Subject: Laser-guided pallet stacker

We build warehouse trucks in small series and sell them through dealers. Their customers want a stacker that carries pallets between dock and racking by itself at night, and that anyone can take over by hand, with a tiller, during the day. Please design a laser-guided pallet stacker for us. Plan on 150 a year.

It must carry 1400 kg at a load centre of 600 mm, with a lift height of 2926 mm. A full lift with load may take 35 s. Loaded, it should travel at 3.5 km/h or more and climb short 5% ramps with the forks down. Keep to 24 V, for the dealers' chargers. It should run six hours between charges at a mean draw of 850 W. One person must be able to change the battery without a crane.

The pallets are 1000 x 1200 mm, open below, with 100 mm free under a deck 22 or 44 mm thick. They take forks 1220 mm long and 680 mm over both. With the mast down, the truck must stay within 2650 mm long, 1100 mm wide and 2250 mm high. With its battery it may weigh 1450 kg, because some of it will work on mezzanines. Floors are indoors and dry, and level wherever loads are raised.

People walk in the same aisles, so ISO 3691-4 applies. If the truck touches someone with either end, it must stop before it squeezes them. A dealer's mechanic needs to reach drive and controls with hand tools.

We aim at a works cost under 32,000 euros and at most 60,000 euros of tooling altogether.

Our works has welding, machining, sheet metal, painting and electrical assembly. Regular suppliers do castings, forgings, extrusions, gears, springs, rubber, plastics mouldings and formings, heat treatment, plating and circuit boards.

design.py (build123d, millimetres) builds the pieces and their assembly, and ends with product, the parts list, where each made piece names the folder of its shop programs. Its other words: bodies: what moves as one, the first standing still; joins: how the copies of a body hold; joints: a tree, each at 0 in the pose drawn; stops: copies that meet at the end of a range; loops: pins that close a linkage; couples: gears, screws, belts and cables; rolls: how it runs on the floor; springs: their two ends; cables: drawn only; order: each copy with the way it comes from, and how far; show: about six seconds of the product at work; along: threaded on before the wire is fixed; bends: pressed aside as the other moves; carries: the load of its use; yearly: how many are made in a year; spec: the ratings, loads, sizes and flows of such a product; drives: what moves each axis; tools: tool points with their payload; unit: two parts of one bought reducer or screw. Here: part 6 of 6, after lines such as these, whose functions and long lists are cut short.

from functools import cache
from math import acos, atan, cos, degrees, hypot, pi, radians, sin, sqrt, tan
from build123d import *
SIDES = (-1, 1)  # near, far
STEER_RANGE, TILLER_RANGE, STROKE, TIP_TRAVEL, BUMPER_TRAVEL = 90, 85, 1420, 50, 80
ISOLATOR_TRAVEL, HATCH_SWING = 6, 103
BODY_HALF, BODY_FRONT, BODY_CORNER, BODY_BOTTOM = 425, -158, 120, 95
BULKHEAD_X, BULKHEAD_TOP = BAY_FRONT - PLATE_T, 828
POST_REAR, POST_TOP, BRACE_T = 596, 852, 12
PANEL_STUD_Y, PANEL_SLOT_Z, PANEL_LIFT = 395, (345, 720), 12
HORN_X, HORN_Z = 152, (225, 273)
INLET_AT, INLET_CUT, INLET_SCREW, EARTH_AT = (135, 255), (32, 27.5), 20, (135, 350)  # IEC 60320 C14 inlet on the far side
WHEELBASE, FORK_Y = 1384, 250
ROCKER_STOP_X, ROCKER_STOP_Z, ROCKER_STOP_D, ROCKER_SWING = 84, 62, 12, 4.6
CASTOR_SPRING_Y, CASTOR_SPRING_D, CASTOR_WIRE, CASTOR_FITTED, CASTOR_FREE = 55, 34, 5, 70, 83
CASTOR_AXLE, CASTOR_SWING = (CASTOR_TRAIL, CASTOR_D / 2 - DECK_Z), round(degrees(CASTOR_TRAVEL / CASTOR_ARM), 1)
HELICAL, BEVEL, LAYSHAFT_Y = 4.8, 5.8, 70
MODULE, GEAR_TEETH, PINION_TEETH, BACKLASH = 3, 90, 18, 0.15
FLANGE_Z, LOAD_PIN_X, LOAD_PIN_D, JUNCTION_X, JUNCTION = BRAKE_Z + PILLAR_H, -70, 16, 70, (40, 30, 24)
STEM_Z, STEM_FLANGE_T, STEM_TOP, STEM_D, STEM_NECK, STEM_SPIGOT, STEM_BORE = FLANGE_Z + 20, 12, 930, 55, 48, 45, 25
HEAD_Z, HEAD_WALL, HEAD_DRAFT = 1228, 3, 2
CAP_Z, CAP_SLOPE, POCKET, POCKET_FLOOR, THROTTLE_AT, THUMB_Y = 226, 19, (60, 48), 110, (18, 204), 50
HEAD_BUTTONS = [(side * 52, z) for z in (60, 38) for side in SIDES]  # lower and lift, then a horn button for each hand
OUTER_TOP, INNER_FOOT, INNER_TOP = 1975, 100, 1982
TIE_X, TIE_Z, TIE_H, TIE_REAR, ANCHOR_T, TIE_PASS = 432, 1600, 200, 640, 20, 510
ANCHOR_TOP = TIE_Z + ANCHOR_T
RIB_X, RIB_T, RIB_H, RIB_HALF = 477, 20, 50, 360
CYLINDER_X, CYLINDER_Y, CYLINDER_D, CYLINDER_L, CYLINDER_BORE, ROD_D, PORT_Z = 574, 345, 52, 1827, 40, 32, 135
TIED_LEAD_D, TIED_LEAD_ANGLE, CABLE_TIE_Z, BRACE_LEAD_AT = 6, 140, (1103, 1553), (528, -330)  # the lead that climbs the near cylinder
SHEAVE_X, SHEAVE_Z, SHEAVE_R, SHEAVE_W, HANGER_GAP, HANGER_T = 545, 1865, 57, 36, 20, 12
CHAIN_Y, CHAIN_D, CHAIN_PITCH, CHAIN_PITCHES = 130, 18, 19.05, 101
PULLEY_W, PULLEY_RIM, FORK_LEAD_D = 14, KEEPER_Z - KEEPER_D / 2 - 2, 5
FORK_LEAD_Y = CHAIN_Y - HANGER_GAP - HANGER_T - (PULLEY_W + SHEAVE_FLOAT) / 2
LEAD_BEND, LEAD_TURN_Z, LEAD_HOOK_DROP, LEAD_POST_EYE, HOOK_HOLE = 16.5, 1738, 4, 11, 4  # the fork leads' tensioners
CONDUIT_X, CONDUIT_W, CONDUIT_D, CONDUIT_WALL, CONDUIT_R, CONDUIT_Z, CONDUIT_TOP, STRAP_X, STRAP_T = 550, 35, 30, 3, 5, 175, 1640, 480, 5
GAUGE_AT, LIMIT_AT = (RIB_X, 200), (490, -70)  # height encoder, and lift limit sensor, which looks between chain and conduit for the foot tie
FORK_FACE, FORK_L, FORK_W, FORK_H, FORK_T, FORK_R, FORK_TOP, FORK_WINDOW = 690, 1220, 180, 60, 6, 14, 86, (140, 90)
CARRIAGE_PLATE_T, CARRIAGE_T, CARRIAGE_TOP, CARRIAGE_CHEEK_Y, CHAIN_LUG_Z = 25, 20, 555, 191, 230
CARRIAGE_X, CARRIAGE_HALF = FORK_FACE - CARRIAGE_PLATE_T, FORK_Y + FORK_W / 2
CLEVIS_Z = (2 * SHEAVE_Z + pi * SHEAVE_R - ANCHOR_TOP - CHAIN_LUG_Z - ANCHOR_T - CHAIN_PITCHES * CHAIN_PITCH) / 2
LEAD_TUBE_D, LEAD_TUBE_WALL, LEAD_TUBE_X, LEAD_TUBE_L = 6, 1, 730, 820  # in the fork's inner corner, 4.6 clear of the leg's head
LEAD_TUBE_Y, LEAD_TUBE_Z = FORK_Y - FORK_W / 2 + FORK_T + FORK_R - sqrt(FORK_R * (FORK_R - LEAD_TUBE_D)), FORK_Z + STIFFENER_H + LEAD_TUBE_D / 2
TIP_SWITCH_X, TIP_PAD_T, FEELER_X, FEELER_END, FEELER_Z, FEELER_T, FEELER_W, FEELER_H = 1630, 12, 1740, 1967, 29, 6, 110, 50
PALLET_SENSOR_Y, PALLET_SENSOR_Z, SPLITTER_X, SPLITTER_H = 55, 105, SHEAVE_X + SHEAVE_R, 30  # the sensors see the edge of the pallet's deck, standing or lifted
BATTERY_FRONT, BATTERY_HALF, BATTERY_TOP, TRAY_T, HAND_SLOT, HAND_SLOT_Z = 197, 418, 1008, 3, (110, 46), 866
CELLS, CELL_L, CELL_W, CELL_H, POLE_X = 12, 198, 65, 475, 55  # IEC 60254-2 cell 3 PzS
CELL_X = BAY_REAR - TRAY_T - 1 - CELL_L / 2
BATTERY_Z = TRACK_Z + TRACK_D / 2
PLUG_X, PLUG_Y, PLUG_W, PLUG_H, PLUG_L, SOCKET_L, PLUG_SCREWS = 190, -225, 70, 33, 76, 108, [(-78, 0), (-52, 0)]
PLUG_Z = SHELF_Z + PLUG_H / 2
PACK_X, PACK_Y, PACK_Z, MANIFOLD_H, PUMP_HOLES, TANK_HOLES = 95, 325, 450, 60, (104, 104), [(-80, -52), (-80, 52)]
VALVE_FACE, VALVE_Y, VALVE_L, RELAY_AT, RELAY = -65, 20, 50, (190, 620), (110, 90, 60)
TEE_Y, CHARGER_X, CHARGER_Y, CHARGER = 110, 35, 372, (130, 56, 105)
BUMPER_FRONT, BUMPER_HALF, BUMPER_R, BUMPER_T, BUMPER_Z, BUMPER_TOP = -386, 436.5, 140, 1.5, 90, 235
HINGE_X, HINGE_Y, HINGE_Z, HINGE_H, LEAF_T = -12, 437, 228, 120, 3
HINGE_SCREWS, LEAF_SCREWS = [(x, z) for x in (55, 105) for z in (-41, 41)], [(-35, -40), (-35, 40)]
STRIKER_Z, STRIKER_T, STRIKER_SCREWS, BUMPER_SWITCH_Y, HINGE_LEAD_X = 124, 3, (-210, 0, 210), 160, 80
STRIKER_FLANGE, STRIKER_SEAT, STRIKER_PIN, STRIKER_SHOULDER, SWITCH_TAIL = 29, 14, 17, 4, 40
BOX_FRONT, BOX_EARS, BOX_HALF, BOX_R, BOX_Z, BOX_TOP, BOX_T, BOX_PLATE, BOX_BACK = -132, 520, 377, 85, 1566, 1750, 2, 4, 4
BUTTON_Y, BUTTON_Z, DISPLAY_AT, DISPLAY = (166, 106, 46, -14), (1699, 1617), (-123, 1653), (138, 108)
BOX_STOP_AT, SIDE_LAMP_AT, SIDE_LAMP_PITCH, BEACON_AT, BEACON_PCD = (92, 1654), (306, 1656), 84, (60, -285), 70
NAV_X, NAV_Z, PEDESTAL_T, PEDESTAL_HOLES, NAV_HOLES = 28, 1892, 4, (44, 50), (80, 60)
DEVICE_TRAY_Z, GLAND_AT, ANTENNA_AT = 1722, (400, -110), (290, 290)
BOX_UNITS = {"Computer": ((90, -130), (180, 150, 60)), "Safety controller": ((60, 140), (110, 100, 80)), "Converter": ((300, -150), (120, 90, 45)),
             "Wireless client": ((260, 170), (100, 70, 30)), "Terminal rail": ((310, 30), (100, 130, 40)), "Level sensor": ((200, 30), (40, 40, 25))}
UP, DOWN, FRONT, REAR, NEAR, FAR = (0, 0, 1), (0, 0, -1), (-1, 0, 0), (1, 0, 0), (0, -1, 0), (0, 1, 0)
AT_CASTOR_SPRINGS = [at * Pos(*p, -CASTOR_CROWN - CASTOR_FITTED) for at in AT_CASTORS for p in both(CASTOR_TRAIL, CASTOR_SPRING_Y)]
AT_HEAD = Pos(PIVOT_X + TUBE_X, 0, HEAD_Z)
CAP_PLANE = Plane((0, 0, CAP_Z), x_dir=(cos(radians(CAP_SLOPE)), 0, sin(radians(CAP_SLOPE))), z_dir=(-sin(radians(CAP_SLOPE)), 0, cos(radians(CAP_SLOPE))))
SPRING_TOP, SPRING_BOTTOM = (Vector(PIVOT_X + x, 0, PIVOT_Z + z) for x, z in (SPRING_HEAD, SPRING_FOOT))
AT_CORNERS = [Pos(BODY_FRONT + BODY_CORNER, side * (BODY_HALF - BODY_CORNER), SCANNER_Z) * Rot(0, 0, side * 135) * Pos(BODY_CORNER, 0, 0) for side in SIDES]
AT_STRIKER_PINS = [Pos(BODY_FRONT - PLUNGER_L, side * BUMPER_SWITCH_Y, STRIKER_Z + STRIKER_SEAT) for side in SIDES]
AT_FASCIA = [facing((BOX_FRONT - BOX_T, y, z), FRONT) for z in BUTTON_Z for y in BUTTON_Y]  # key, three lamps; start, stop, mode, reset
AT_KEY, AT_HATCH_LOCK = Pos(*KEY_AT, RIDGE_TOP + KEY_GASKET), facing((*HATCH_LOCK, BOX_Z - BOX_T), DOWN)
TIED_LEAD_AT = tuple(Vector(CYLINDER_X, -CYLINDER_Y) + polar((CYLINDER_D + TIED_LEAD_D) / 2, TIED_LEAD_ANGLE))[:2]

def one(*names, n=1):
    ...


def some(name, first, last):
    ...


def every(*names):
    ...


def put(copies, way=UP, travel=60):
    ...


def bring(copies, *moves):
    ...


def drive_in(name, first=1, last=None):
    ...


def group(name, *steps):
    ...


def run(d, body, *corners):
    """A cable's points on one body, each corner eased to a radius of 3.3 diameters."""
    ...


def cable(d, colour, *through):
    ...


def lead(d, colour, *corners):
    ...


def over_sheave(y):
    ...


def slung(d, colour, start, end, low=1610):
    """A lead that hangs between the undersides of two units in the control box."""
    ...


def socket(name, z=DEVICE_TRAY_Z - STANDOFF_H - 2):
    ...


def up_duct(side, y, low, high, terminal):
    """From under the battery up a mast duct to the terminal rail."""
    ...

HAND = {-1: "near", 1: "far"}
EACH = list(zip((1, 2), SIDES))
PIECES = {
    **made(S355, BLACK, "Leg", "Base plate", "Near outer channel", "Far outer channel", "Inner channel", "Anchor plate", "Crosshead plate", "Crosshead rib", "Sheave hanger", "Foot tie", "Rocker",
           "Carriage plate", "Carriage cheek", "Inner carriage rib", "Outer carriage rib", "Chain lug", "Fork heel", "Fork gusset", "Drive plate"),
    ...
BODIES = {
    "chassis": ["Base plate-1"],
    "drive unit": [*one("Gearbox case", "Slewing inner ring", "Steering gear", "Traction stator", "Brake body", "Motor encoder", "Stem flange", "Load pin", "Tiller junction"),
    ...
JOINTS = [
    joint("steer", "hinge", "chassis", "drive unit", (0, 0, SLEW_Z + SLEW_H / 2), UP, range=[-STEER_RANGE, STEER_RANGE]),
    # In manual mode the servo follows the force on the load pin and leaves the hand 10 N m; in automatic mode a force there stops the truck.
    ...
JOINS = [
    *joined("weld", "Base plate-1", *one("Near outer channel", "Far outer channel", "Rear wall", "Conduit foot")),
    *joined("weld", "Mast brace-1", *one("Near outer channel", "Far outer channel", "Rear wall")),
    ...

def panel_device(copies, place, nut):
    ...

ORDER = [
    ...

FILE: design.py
    put("Battery lid-1", UP, 30), *[bring([f"Side panel-{n}"], (0, 0, PANEL_LIFT), (0, side * 60, 0)) for n, side in EACH],
    group("tiller", put("Tiller hub-1"), put(one("Tiller cheek", "Sensor cheek")), put(["Tilt sensor-1", "Cable bush-3"], FAR, 20),
          group("arm", put("Tiller arm-1"), put(some("Tiller lug", 1, 2), DOWN),
                group("gas spring", put("Spring lug-1"), put("Spring head pin-1", FAR, 40), put(one("Gas spring tube", "Gas spring rod"), FAR, 40), put("Spring lug-2", FAR, 20)),
                put("@gas spring", DOWN, 120), drive_in("Spring lug screw")),
          put("@arm", UP, 140), put(one("Pivot pin", "Stop pin", "Spring foot pin"), NEAR, 80), put(one("Pivot circlip", "Stop circlip", "Small circlip"), FAR, 10),
          group("rear shell", put("Head rear shell-1"), put(some("Head button", 1, 4), REAR, 30), put(some("Button nut", 1, 4), FRONT)),
          put("@rear shell", REAR, 70), put(one("Tiller switch", "Belly plunger", "Throttle"), FRONT, 100), drive_in("Head screw"),
          put("Thumb lever-1", NEAR, 30), put("Thumb lever-2", FAR, 30), drive_in("Thumb lever screw"),
          put("Head front shell-1", FRONT), drive_in("Shell screw"), put("Belly button-1", CAP_PLANE.z_dir, 40)),
    put("@tiller", UP, 80), drive_in("Hub screw"),
    # The hood carries no wiring. With its six screws out it rises past the tiller's hub and the safety scanners, and comes away to the front.
    bring(["Hood-1"], (0, 0, 130), (-450, 0, 0)), put(some("Small washer", 1, 2), NEAR), put(some("Small washer", 3, 4), FAR), put(some("Large washer", 1, 2)),
    *[drive_in("Hood side screw", n, n + 1) for n in (1, 3)], drive_in("Hood top screw"),
    group("control box", put("Box roof-1"), put("Device tray-1", DOWN), put("Box wall-1", DOWN),
          put(some("Small weld nut", 5, 8), REAR, 20), put(some("Small weld nut", 9, 10), FAR, 20), put(some("Small weld nut", 11, 12), NEAR, 20), put("Box back-1", DOWN, 200), put("Box floor-1", DOWN),
          group("navigation", put(some("Pedestal", 1, 2)), put("Pedestal top-1")), put("@navigation"), drive_in("Pedestal screw"),
          put(one("Nav scanner base", "Nav scanner body", "Nav scanner window", "Nav scanner cap")), drive_in("Nav screw"), put(one("Beacon", "Cable gland", "Antenna")), put("Cable bush-2", REAR),
          bring(every("Beacon screw"), (0, 0, -60), (0, 100, 0), (0, 0, -200)),
          *[step for n, side in EACH for step in (put(one("Emergency stop body", "Emergency stop head", n=n), (0, side, 0)), bring([f"Panel nut-{8 + n}"], (0, -side * 120, 0), (0, 0, -150)),
                                                  put(f"Side lamp-{n}", (0, side, 0)), drive_in("Side lamp screw", 2 * n - 1, 2 * n))],
          group("fascia", put("Fascia-1"), put("Display-1", FRONT), drive_in("Display screw"),
                *[step for n, copies in enumerate([one("Key switch", "Switch key"), *some("Pilot lamp", 1, 3),
                                                   *zip(one("Start button", "Halt button", "Mode switch", "Reset button"), one("Start cap", "Halt cap", "Mode knob", "Reset cap"))], 1)
                  for step in panel_device(copies, AT_FASCIA[n - 1], n)]),
          put("@fascia", FRONT), drive_in("Fascia screw"),
          *[put(copies, DOWN, 200) for copies in (some("Standoff", 1, 4), "Signal board-1", every("Board screw"), one(*BOX_UNITS), every("Device screw"))]),
    put("@control box", FRONT, 110), bring(every("Box screw"), (-56, 0, 0), (0, 0, -200)),
    bring(["Wide grommet-1", *some("Narrow grommet", 1, 2)], (-20, 0, 0), (0, 0, -60), (-40, 0, 0), (0, 0, -120)),
    group("hatch", put("Hatch-1"), put(some("Small weld nut", 1, 4)), *panel_device(one("Lock", "Lock plug"), AT_HATCH_LOCK, 11), put("Lock cam-1")),
    bring(["@hatch"], (9, 0, 0), (0, 0, -40)), drive_in("Hatch screw"),
    *[put(one("Hatch hinge", "Hatch leaf", n=n), DOWN) for n in (1, 2)], drive_in("Hatch hinge screw"),
    *[step for n, side in EACH for step in (put(one("Bumper switch", "Bumper plunger", n=n), FRONT), put(one("Hinge plate", "Hinge leaf", n=n), (0, side, 0)),
                                            drive_in("Hinge screw", 4 * n - 3, 4 * n))], drive_in("Bumper switch screw"),
    group("bumper", put("Bumper band-1"), put("Striker strip-1", REAR), put(some("Small washer", 5, 7), FRONT), drive_in("Striker screw"), put(some("Striker nut", 1, 3), REAR, 20)),
    put("@bumper", FRONT, 200), drive_in("Band screw", 1, 2), drive_in("Band screw", 3, 4), put(some("Striker pin", 1, 2), UP, 20),
    *[step for n, side in EACH for step in (
        group(f"scanner bracket {n}", put(f"Scanner bracket-{n}"), put(f"Scanner cheek-{n}"), put(f"Scanner roof-{n}")), put(f"@scanner bracket {n}", (-1, side, 0)),
        drive_in("Bracket screw", 2 * n - 1, 2 * n))],
    put("Cable bush-1", (-1, 1, 0), 20), put("Cable bush-5", (-1, -1, 0), 20),
    *[step for n, side in EACH for step in (put(one("Safety scanner", "Safety scanner optics", n=n), (-1, side, 0), 120),
                                            drive_in("Scanner screw", 4 * n - 3, 4 * n - 2), drive_in("Scanner screw", 4 * n - 1, 4 * n))],
]

# Supply rails, all two-wire, with no return through the chassis:
#   24 V battery, 270 Ah, 265 A peak: twelve cells, 350 A connector, 300 A red disconnect, main contactor and the fuse block's unswitched bar; 35 mm2.
#   230 V mains, 4 A, only while charging with the battery lid off: fused inlet, charger, 40 A fuse; the chassis is earthed by a screw of its own.
#   24 V power, 265 A peak: 300 A main contactor, the fuse block's switched bar, and a lead each to traction controller (100 A fuse, 35 mm2), steering driver (30 A, 6 mm2)
#     and the pump's start contactor (150 A, 35 mm2). While the pump runs, traction is limited to 60 A.
#   24 V controls, unswitched 10 A fuse: key switch, then the logic and coil outputs of traction controller and steering driver (4 A), and by the near conduit the terminal rail's
#     battery group and the converter (4.9 A). Its return is the second core of that lead, 2 x 2.5 mm2, to the fuse block's 0 V bar, and a black 6 mm2 lead from there to battery minus.
#   24 V clean, 6 A, of which 3.9 are used: converter, with a lead each to the computer (which feeds display and navigation scanner), the signal board, and the terminal rail's
#     clean group (safety controller with its relay, encoders and level sensor, safety scanners, pallet sensors, wireless client).
# Loads and inputs:
#   traction motor (85 A, 200 peak, three cores of 35 mm2), its encoder and winding sensor: traction controller, by the loops behind the motor
#   main contactor, pump contactor, brake (1.2 A), lowering valve and blocking valve (0.75 A): five outputs of the traction controller, by one cable to the safety relay,
#     through two of its contacts in series each, and on by a lead each. No coil has another feed: a stop brakes the wheel, ends the pump and shuts both valves.
#   horn and slack-chain switch, which ends lowering: traction controller
#   tiller switch with its lift, lower and horn buttons, tilt sensor and load pin: tiller junction, then one loop to the traction controller
#   steering servo (55 A peak, 4 x 6 mm2), its encoder and the absolute encoder's CAN: steering driver, which has the load pin's force by CAN
#   CAN of traction controller, steering driver and tiller: by the grey cable in the far conduit to the terminal rail, and on to the computer
#   safety relay's two coils, its feedback contact and the main contactor's mirror contact: safety controller, by the yellow cable in the far conduit
#   stop buttons, mode selector, reset, height encoder, limit sensor, level sensor and the steering encoder's safe output (up the near cylinder): safety controller, by a lead each
#   bumper and hinge switches, fork tips (over the lead pulleys) and safety scanners: terminal rail, and on to the safety controller, two channels each
#   the motor encoder's second output and tilt sensor: looped through the traction controller's plug to the grey cable, the terminal rail and the safety controller
#   pallet sensors: with the fork tips to the terminal rail, and on to two digital inputs of the computer
#   navigation scanner, display, signal board (RS-485) and wireless client with its roof antenna: computer; beacon, side lamps, fascia lamps, key, start and halt: signal board
# The safety controller gives height, angle and limits to the computer by Ethernet. By hand and by itself alike, it drops the safety relay
#   at a stop button, bumper, fork tip or scanner trip, if the mast moves without a command, or if height encoder and limit sensor disagree;
#   over 0.3 m/s at more than 15 degrees of lock, so that the nose never swings sideways faster than the bumper allows;
#   with the forks over 500: over 0.3 m/s, over 15 degrees a second of steering, on travel at more than 45 degrees of lock,
#     or on lifting or travel at a lean over 0.5 degrees sideways or 1 lengthways; lowering stays free after a reset.
#   By hand the truck runs only with the tiller at 12 to 73 degrees, by itself only outside them.
# Under the hood the red leads, the black ones on battery minus and the traction motor's are single cores; every other lead holds both poles.
# Lugs, small plugs and the ties inside the frame are left out
RELAY_X, RELAY_SIDE = BULKHEAD_X - RELAY[2], RELAY_AT[0] - RELAY[1] / 2
VALVE_X, VALVE_Z, LINKS_END = PACK_X + VALVE_FACE - VALVE_L, PACK_Z + MANIFOLD_H / 2, CLEVIS_Z + 3 * CHAIN_PITCH + 7
POLE_Z, END_CELL = BATTERY_Z + TRAY_T + CELL_H + 13, (CELLS - 1) * CELL_W / 2
CABLES = [
    # leaf chains LH1223, their links left out between the anchors
    *[cable(CHAIN_D, "blackened steel", [["chassis", [SHEAVE_X - SHEAVE_R, side * CHAIN_Y, ANCHOR_TOP + LINKS_END], UP]], over_sheave(side * CHAIN_Y),
            [["carriage", [SHEAVE_X + SHEAVE_R, side * CHAIN_Y, CHAIN_LUG_Z + ANCHOR_T + LINKS_END], DOWN]]) for side in SIDES],
    # hoses: power pack to tee, tee to each cylinder
    lead(14, "black", (145, 263, 480), (145, TEE_Y, 480), (145, TEE_Y, PORT_Z), (395, TEE_Y, PORT_Z)),
    *[lead(14, "black", (410, TEE_Y + side * 25, PORT_Z), (410, side * CYLINDER_Y, PORT_Z), (520, side * CYLINDER_Y, PORT_Z)) for side in SIDES],
    # cell links and battery leads
    *[lead(10, "black", *[(CELL_X + POLE_X * (-1) ** k, k * CELL_W - END_CELL + y, POLE_Z) for y in (12, CELL_W - 12)]) for k in range(CELLS - 1)],
    *[lead(10, colour, (CELL_X - POLE_X - 12, side * END_CELL, POLE_Z), (255, side * END_CELL, POLE_Z), *[(x, side * END_CELL, PLUG_Z) for x in (255, 390)],
           *[(x, PLUG_Y + side * 17, PLUG_Z) for x in (390, PLUG_X + PLUG_L)]) for side, colour in zip(SIDES, ("black", "red"))],
    lead(10, "red", *[(x, PLUG_Y + 17, PLUG_Z) for x in (PLUG_X - SOCKET_L, 35)], (35, -115, 790), (104, -115, 800)),
    lead(10, "black", *[(x, PLUG_Y - 17, PLUG_Z) for x in (PLUG_X - SOCKET_L, -19)], (-19, -352, 778), (-19, -352, 371), (89, -352, 371)),
    # disconnect to contactor; its two sides to the fuse block's bars; fuses to the controllers; keyed feeds of their logic; charger
    lead(10, "red", (104, -145, 774), (50, -145, 774), (50, -145, 552), (50, -352, 552), (99, -352, 552)),
    lead(6, "red", (122, -365, 556), (122, -386, 556), (122, -386, 650), (125, -363, 650)),
    lead(10, "red", (99, -326, 594), (62, -326, 594), (62, -326, 664), (119, -326, 664)),
    lead(10, "red", (119, -350, 645), (25, -350, 645), (25, -350, 509), (89, -350, 509)),
    lead(6, "red", (119, -302, 645), (92, -302, 645), (92, -275, 600), (114, -275, 600)),
    lead(4, "grey", (140, -300, 638), (140, -300, 515)), lead(4, "grey", (150, -306, 638), (150, -306, 615), (150, -291, 615)),
    lead(6, "black", (89, -275, 509), (64, -275, 509), (64, -280, 551), (114, -280, 551)),
    lead(6, "black", (128, -309, 515), (128, -309, 638)),  # battery minus to the 0 V bar
    lead(5, "grey", (130, -240, 515), (130, -240, 540)),
    lead(7, "grey", (135, 401, 255), (135, 375, 255), (-60, 375, 255), (-143, 300, 255), (-143, 200, 288), (-143, -200, 288), (-143, -300, 255), (-70, -372, 255), (-30, -372, 255)),
    lead(3, "green", (143, 401, 250), (143, 388, 250), (143, 388, 215), (EARTH_AT[0], EARTH_AT[1] + 7, 213)),
    lead(8, "black", (94, -352, 316), (94, -352, 365)),
    lead(8, "red", (94, -392, 316), (94, -392, 400), (139, -392, 480), (139, -392, 663), (139, -363, 663)),
    lead(4, "grey", (128, -38, 811), (128, -38, 772), (76, -70, 772), (76, -128, 772), (76, -128, 654), (76, -300, 660), (119, -300, 660)),
    # pump motor and horn
    lead(10, "red", (119, -328, 682), (-50, -328, 682), (-103, -240, 640), (-103, 240, 640), (-70, 315, 640), (-5, 315, 640)),
    lead(10, "black", (89, -240, 371), (-103, -240, 371), (-103, -240, 620), (-103, 240, 620), (-70, 335, 620), (-5, 335, 620)),
    lead(4, "grey", (HORN_X, -375, 280), (HORN_X, -375, 305), (145, -355, 335), (145, -355, 365)),
    lead(4, "grey", (402.5, TEE_Y, 165), (300, 60, 165), (200, -66, 165), (141, -66, 165), (141, -66, 374), (141, -228, 374)),  # slack-chain switch
    # coil outputs to the safety relay; from there to main contactor, pump contactor, blocking valve and lowering valve
    lead(8, "grey", (89, -305, 509), (30, -305, 509), (-122, -305, 480), (-122, 155, 480), (50, 155, 480), (50, 155, 571), (RELAY_X, 155, 571)),
    lead(5, "yellow", (RELAY_X, 172, 571), (20, 172, 571), (-70, 172, 495), (-122, 172, 495), (-122, -322, 495), (0, -322, 575), (99, -322, 575)),
    lead(5, "yellow", (RELAY_X, 190, 571), (-45, 190, 571), (-45, 310, 608), (-5, 310, 608)),
    *[lead(5, "yellow", (RELAY_X, y, 571), (60, y, 571), (x, y, 520), (x, PACK_Y + side * VALVE_Y, VALVE_Z), (VALVE_X, PACK_Y + side * VALVE_Y, VALVE_Z))
      for side, x, y in ((-1, -50, 225), (1, -65, 208))],
    # steering
    lead(13, "orange", (114, -256, 570), (0, -256, 570), (0, -192, 570)), lead(6, "green", (114, -240, 595), (0, -240, 595), (0, -189, 595)),
    lead(5, "grey", (0, -50, 735), (0, -110, 735), (85, -235, 680), (85, -235, 624), (114, -235, 624)),
    # hanging loops to the drive unit, each 450 long or more where full lock needs 330: motor, brake, encoder, tiller
    *[cable(10, "orange rubber", run(10, "chassis", (135, -228, 459 + k), (135, -160 - k, 459 + k), (135, -160 - k, 725 + k), (150, k - 50, 725 + k), (150, k - 50, 400 + k), (140, 20, 400 + k)),
            run(10, "drive unit", (96, 82 - k, 470), (96, 82 - k, 548 - k), (96, 32, 548 - k))) for k in (-11, 0, 11)],
    *[cable(5, f"{colour} rubber", run(5, "chassis", *feed, (x, -68, feed[-1][2]), (x, -68, 440), (x, -40, 440)),
            run(5, "drive unit", (118, across, 500), (118, across, high), (end, across, high)))
      for colour, feed, x, across, high, end in (("yellow", [(122, RELAY_SIDE, 660), (122, 110, 660), (122, 110, 708)], 122, -20, 605, 52),
                                                 ("grey", [(110, -228, 505), (110, -200, 505), (110, -200, 700)], 130, -10, 640, 26))],
    cable(7, "black rubber", run(7, "chassis", (150, -228, 500), (150, -195, 500), (150, -195, 700), (135, -34, 700), (135, -34, 425), (130, -8, 425)),
          run(7, "drive unit", (118, 12, 490), (118, 0, 658), (JUNCTION_X + 15, 0, 658))),
    # from the tiller junction to the head, the tilt sensor and the load pin; in the head, the buttons' leads
    cable(7, "black rubber", run(7, "drive unit", (JUNCTION_X - 15, 0, 658), (0, 0, 658), (0, 0, 685)), run(7, "stem", (0, 0, 720), (0, 0, 965), (25, 11, 1000)),
          run(7, "tiller", (92, 11, 1075), (92, 11, HEAD_Z + POCKET_FLOOR))),
    cable(4, "black rubber", run(4, "drive unit", (JUNCTION_X - 15, 9, 658), (2, 9, 658), (2, 9, 685)),
          run(4, "stem", (2, 9, 720), (2, 9, 962), (2, 52, 962), (25, 72, 1016), (58, 72, 1016), (58, 55.5, 1016))),
    cable(4, "black rubber", run(4, "drive unit", (JUNCTION_X - 15, -12, 658), (-40, -12, 655), (LOAD_PIN_X, 0, 655), (LOAD_PIN_X, 0, FLANGE_Z))),
    *[cable(2, "black rubber", run(2, "tiller", *[(AT_HEAD * Pos(p)).position for p in ((14, y, z), (x, y, z), (x, y * 0.53, 76), (x, y * 0.53, 116), (x, y * 0.46, 128))]))
      for y, z in HEAD_BUTTONS for x in [z / 4 - 20]],
    # up the two conduits: control supply with its return; CAN with speed and tiller channels; the safety relay's coils and feedback
    lead(10, "black", (152, -293, 675), (152, -110, 675), (152, -110, 290), (135, -110, 220), (135, -110, 114), (300, -110, 114), (420, -17.5, 114),
         (CONDUIT_X, -17.5, 114), (CONDUIT_X, -17.5, 1690), (360, -17.5, 1690)),
    lead(10, "grey", (132, -228, 400), (132, -85, 400), (132, -85, 355), (150, -85, 315), (150, -85, 290), (135, -85, 220), (135, -85, 114), (280, -85, 114), (420, 12, 114),
         (CONDUIT_X, 12, 114), (CONDUIT_X, 12, 1690), (360, 12, 1690)),
    lead(8, "yellow", (155, RELAY_SIDE, 590), (155, 85, 590), (155, 85, 290), (140, 85, 220), (140, 85, 114), (280, 85, 114), (380, 24, 114),
         (CONDUIT_X, 24, 114), (CONDUIT_X, 24, 1672), (400, 24, 1672), (380, 112, 1672), (115, 112, 1672)),
    # the steering encoder's safe output, up the near cylinder and over the top tie to the safety controller
    lead(TIED_LEAD_D, "grey", (0, 50, 735), (0, 85, 735), (158, 70, 735), (158, 70, 290), (144, 60, 220), (144, 60, 135), (330, 60, 135), (375, -60, 135), (375, -280, 114), (495, -280, 114),
         (*BRACE_LEAD_AT, 200), (*BRACE_LEAD_AT, POST_TOP + 40), *[(*TIED_LEAD_AT, z) for z in (CABLE_TIE_Z[0] - 60, CABLE_TIE_Z[1] + 40)], (538, -330, 1660),
         (538, -330, 1835), (490, -280, 1835), (490, -280, 1674), (465, -246, 1674), (400, -246, 1674), (378, -205, 1665), (378, -70, 1665), (200, -70, 1665), (200, 98, 1660), (115, 98, 1660)),
    # safety scanners and bumper switches, up the mast ducts
    lead(6, "yellow", *[(AT_CORNERS[1] * Pos(x, 0, 20)).position for x in (44, -100)], (148, 319, 282), (148, 130, 282), (148, 130, 115), (220, 130, 115), *up_duct(1, 272, 115, 1690, 85)),
    lead(6, "yellow", *[(AT_CORNERS[0] * Pos(x, 0, 20)).position for x in (44, -100)], (156, -319, 282), (156, -130, 282), (156, -130, 115), (395, -130, 115), (395, -266, 115),
         *up_duct(-1, 266, 115, 1690, -29)[1:]),
    *[lead(5, "yellow", *[(x, side * y, z) for x, y, z in ((BODY_FRONT + SWITCH_TAIL, 160, STRIKER_Z), (-98, 160, STRIKER_Z), (-98, 160, 186), (110, 160, 186), (150, 122, 150), (220, 122, 150))],
           *up_duct(side, 290, 150, 1704, 30 + side * 58)) for side in SIDES],
    *[lead(4, "yellow", *[(x, side * y, z) for x, y, z in ((68, 416, 228), (68, 402.5, 228), (-60, 402.5, 228), (-140, 338, 228), (-140, 140, 228), (-140, 140, 175), (-135, 160, 150), (-135, 160, 135))]) for side in SIDES],
    # by a slack loop to each tensioner, over the lead pulley to the splitter in the chain lug, and from there to fork tip and pallet sensor
    *[cable(FORK_LEAD_D, "black rubber",
            run(FORK_LEAD_D, "chassis", *[(x, side * y, z) for x, y, z in ((360, 8, 1706), (385, 8, 1706), (415, 38, 1706), (453, 38, 1706), (453, 38, 1640))],
                *[(SHEAVE_X - SHEAVE_R, side * y, z) for y, z in ((38, 1640), (38, LEAD_TURN_Z), (FORK_LEAD_Y, LEAD_TURN_Z), (FORK_LEAD_Y, LEAD_TURN_Z + 30))]),
            over_sheave(side * FORK_LEAD_Y), [["carriage", [SPLITTER_X, side * FORK_LEAD_Y, CHAIN_LUG_Z + SPLITTER_H], DOWN]]) for side in SIDES],
    *[cable(3.5, "black rubber", run(3.5, "carriage", *[(x, side * y, z) for x, y, z in way])) for side in SIDES for way in (
        ((SPLITTER_X, FORK_LEAD_Y + 3, CHAIN_LUG_Z - SPLITTER_H), (SPLITTER_X, FORK_LEAD_Y + 3, LEAD_TUBE_Z), *[(x, 173, LEAD_TUBE_Z) for x in (SPLITTER_X, FORK_FACE + 5)],
         *[(x, LEAD_TUBE_Y, LEAD_TUBE_Z) for x in (LEAD_TUBE_X - 10, TIP_SWITCH_X - 45)], (TIP_SWITCH_X - 45, FORK_Y - 21, 55)),
        ((SPLITTER_X, FORK_LEAD_Y - 3, CHAIN_LUG_Z - SPLITTER_H), (SPLITTER_X, FORK_LEAD_Y - 3, 175), *[(x, PALLET_SENSOR_Y, PALLET_SENSOR_Z) for x in (610, CARRIAGE_X - 22)]))],
    # height encoder with its draw wire, limit sensor and level sensor, all to the safety controller
    cable(1, "stainless steel", [["chassis", [*GAUGE_AT, ANCHOR_TOP + 85], UP], ["inner mast", [*GAUGE_AT, INNER_TOP - RIB_H - 5], UP]]),
    lead(5, "grey", (476, 226, 1668), (476, 248, 1668), (400, 248, 1668), (160, 220, 1668), (160, 175, 1668), (115, 175, 1668)),
    lead(5, "grey", (470, LIMIT_AT[1], 1582), (400, LIMIT_AT[1], 1582), (109, 98, 1595), (109, 98, 1642)),
    lead(4, "grey", (200, 50, 1706), (200, 125, 1706), (115, 125, 1706)),
    # in the control box: clean supply to the terminal rail; CAN and pallet sensors from there to the computer
    slung(6, "red", (354, -130, 1677), (354, -25, 1682), 1645),
    slung(6, "grey", (266, -5, 1682), (174, -145, 1662), 1605), slung(5, "grey", (266, 10, 1682), (174, -125, 1662), 1612),
    # battery supply to the converter, clean supply to computer and signal board, and the other links
    slung(6, "red", (266, -25, 1682), (246, -130, 1677), 1640), slung(6, "red", (246, -170, 1677), (174, -170, 1662), 1630),
    slung(8, "yellow", (266, 80, 1682), (109, 120, 1642)), slung(6, "green", (174, -80, 1662), (260, 170, 1692), 1625),
    slung(6, "green", (6, -80, 1662), (11, 110, 1642)), slung(5, "red", (246, -113, 1677), socket("supply"), 1650), slung(5, "grey", (174, -65, 1662), socket("serial"), 1640),
    *[lead(5, "yellow", (11, 140 + side * 20, 1642), (11, 140 + side * 20, 1600), (92, side * 260, 1600), (92, side * 290, 1654), (92, side * 335, 1654)) for side in SIDES],
    *[lead(4, "black", socket(HAND[side]), socket(HAND[side], 1620), (306, side * 290, 1620), (306, side * 330, 1656), (306, side * BOX_HALF, 1656)) for side in SIDES],
    slung(4, "black", socket("beacon"), (*BEACON_AT, BOX_TOP + BOX_PLATE), 1630),
    lead(6, "grey", (0, -123, 1690), (-35, -123, 1690), (-70, -123, 1660), (-102, -123, 1660)),
    *[lead(4, "grey", socket("fascia"), socket("fascia", 1680), (-10, 30, 1670), (-60, y, z), (-92, y, z)) for y in BUTTON_Y for z in BUTTON_Z],
    *[lead(4, "yellow", (-92, y, BUTTON_Z[1] - 5), (-60, y, BUTTON_Z[1] - 5), (-25, end, 1622), (-20, end, 1655), (5, end, 1655)) for y, end in zip(BUTTON_Y[2:], (140, 128))],
    slung(4, "red", (310, 85, 1682), (290, 150, 1692), 1655),
    lead(5, "black", (ANTENNA_AT[0], 205, 1705), (*ANTENNA_AT, 1705), (*ANTENNA_AT, BOX_TOP + BOX_PLATE - 12)),  # coaxial
    lead(6, "green", (174, -100, 1662), (174, -100, 1635), (*GLAND_AT, 1635), (*GLAND_AT, 1825), (390, -255, 1830), (270, -255, 1818), (220, -60, 1775), (150, 0, 1775), (125, 0, 1915), (NAV_X + 53, 0, 1915)),
]

product = {
    "name": "Laser-guided pallet stacker",
    "yearly": 150,
    "pieces": PIECES,
    "bodies": BODIES,
    "joins": JOINS,
    "joints": JOINTS,
    "stops": [{"joint": name, "at": at, "between": between} for name, end, between in (
        ("lift", STROKE, one("Cylinder rod", "Cylinder barrel")), ("tiller", TILLER_RANGE, one("Tiller lug", "Stop pin")), ("belly button", 4, one("Belly plunger", "Tiller switch")),
        ("bumper", BUMPER_TRAVEL, one("Bumper plunger", "Bumper switch")), ("far bumper", BUMPER_TRAVEL, one("Bumper plunger", "Bumper switch", n=2)),
        ("isolator", ISOLATOR_TRAVEL, one("Isolator rod", "Isolator"))) for at in (0, end)]
    + [{"joint": f"{HAND[side]} {name}", "at": at, "between": one(*between, n=n)} for n, side in EACH for name, at, *between in (
        ("feeler", 0, "Tip plunger", "Tip switch"), ("feeler", TIP_TRAVEL, "Tip feeler", "Fork nose"), *[("castor arm", end * CASTOR_SWING, "Castor arm", "Castor fork") for end in SIDES])]
    + [{"joint": f"{HAND[side]} side panel", "at": at, "between": [f"Side panel-{n}", f"Panel stud-{2 * n}"]} for n, side in EACH for at in (0, 2 * PANEL_LIFT)]
    + [{"joint": f"{HAND[side]} bogie", "at": end * ROCKER_SWING, "between": [f"Rocker-{2 * n - 1}", f"Rocker stop-{2 * n - (end > 0)}"]} for n, side in EACH for end in SIDES],
    "bends": [["Bumper band-1", copy] for copy in some("Hinge leaf", 1, 2)],
    # Each half of the band is a leaf spring from its hinge leaf to the striker; the sides bow out as the front goes in.
    # A push on a flank turns its hinge inward, one on a corner inward or outward: the switch opens within 20 mm and 25 N.
    "springs": [{"copy": "Bumper band-1", "from": [f"{HAND[side]} bumper leaf", [HINGE_X + LEAF_SCREWS[0][0], side * BUMPER_HALF, HINGE_Z]],
                 "to": ["bumper", [BUMPER_FRONT, side * STRIKER_SCREWS[-1], STRIKER_Z]]} for side in SIDES]
    + [{"copy": f"Castor spring-{n}", "from": [f"{hand} castor arm", list(at.position)], "to": [f"{hand} castor", list(at.position + (0, 0, CASTOR_FITTED))]}
       for n, at in enumerate(AT_CASTOR_SPRINGS, 1) for hand in ["near" if n < 3 else "far"]],

    "loops": [{"between": ["gas spring rod", "stem"], "at": list(SPRING_BOTTOM), "axis": FAR},
              {"between": ["stem", "drive unit"], "type": "slot", "at": [LOAD_PIN_X, 0, STEM_Z + STEM_FLANGE_T / 2], "axis": UP, "along": FRONT},
              {"between": ["bumper", "far plunger"], "type": "slot", "at": list(AT_STRIKER_PINS[1].position), "axis": UP, "along": FAR}],
    "couples": [
        {"follows": "steering pinion", "drive": "steer", "ratio": -GEAR_TEETH / PINION_TEETH, "between": one("Steering pinion", "Steering gear")},
        {"follows": "layshaft", "drive": "traction", "ratio": BEVEL, "between": one("Gearbox layshaft", "Gearbox output"), "unit": True},
        {"follows": "traction rotor", "drive": "layshaft", "ratio": -HELICAL, "between": one("Gearbox input", "Gearbox layshaft"), "unit": True},
        {"follows": "carriage", "drive": "lift", "ratio": 1, "cable": True},  # the two leaf chains
    ],
    # Traction: 5.5 N m x 27.8 x 0.92, three times that at peak. Steering: 46 N m x 5 x 0.95. Lift: two 40 mm pistons at 140 and 160 bar; 1400 kg needs 126.
    "drives": [
        {"joint": "traction", "by": one("Traction stator", "Traction rotor"), "rated": 140, "peak": 420, "speed": 560, "brake": True},
        {"joint": "steer", "by": one("Steering servo", "Steering servo shaft"), "rated": 218, "peak": 440, "speed": 60},
        {"joint": "lift", "by": one("Cylinder barrel", "Cylinder rod"), "rated": 35000, "peak": 40000, "speed": 46, "brake": True},
    ],
    # With 1400 kg at full height, leaning on a castor's stop, it tips sideways at 4.3 degrees, or at 3 with the load 100 off centre: loads are raised on a level floor only.
    # That leaves 3.3 kN m. Within the safety controller's limits for raised forks, a lean of 0.5 degrees takes 0.6, the turn 0.2, steering in 0.1 and an emergency stop 1.9.
    "tools": [{"on": "Fork-1", "at": [FORK_FACE + 600, 0, FORK_TOP], "payload_kg": 1400}],
    "carries": [{"on": some("Fork", 1, 2), "newtons": 13730}],
    "rolls": {"along": REAR, "driven_by": "traction",
              "wheels": [["traction", "Drive wheel-1"], *[[f"load roller {n}", f"Load roller-{n}"] for n in range(1, 5)], *[[f"{HAND[side]} castor wheel", f"Castor wheel-{n}"] for n, side in EACH]]},
    "cables": CABLES,
    "order": ORDER,
    "show": [{"move": {"traction": 300}, "seconds": 1.2}, {"move": {"lift": 75}, "seconds": 0.6}, {"move": {"traction": 0}, "seconds": 1.2}, {"move": {"lift": STROKE}, "seconds": 2.4},
             {"move": {"lift": 0}, "seconds": 1.8}, {"move": {"steer": 60, "tiller": 45}, "seconds": 1}, {"move": {"steer": 0, "tiller": 0}, "seconds": 1}],
    # The carriage's travel is that on the inner mast; from the floor it is twice as much.
    "spec": {"grams": 1150000, "size": [None, None, 2014], "volts": 24, "watts": 6400, "run_hours": 6,
             "work": [{"drive": "lift", "by": "fluid", "out": "carriage", "travel": STROKE, "newtons": 13730, "rated": 35000}]},
}
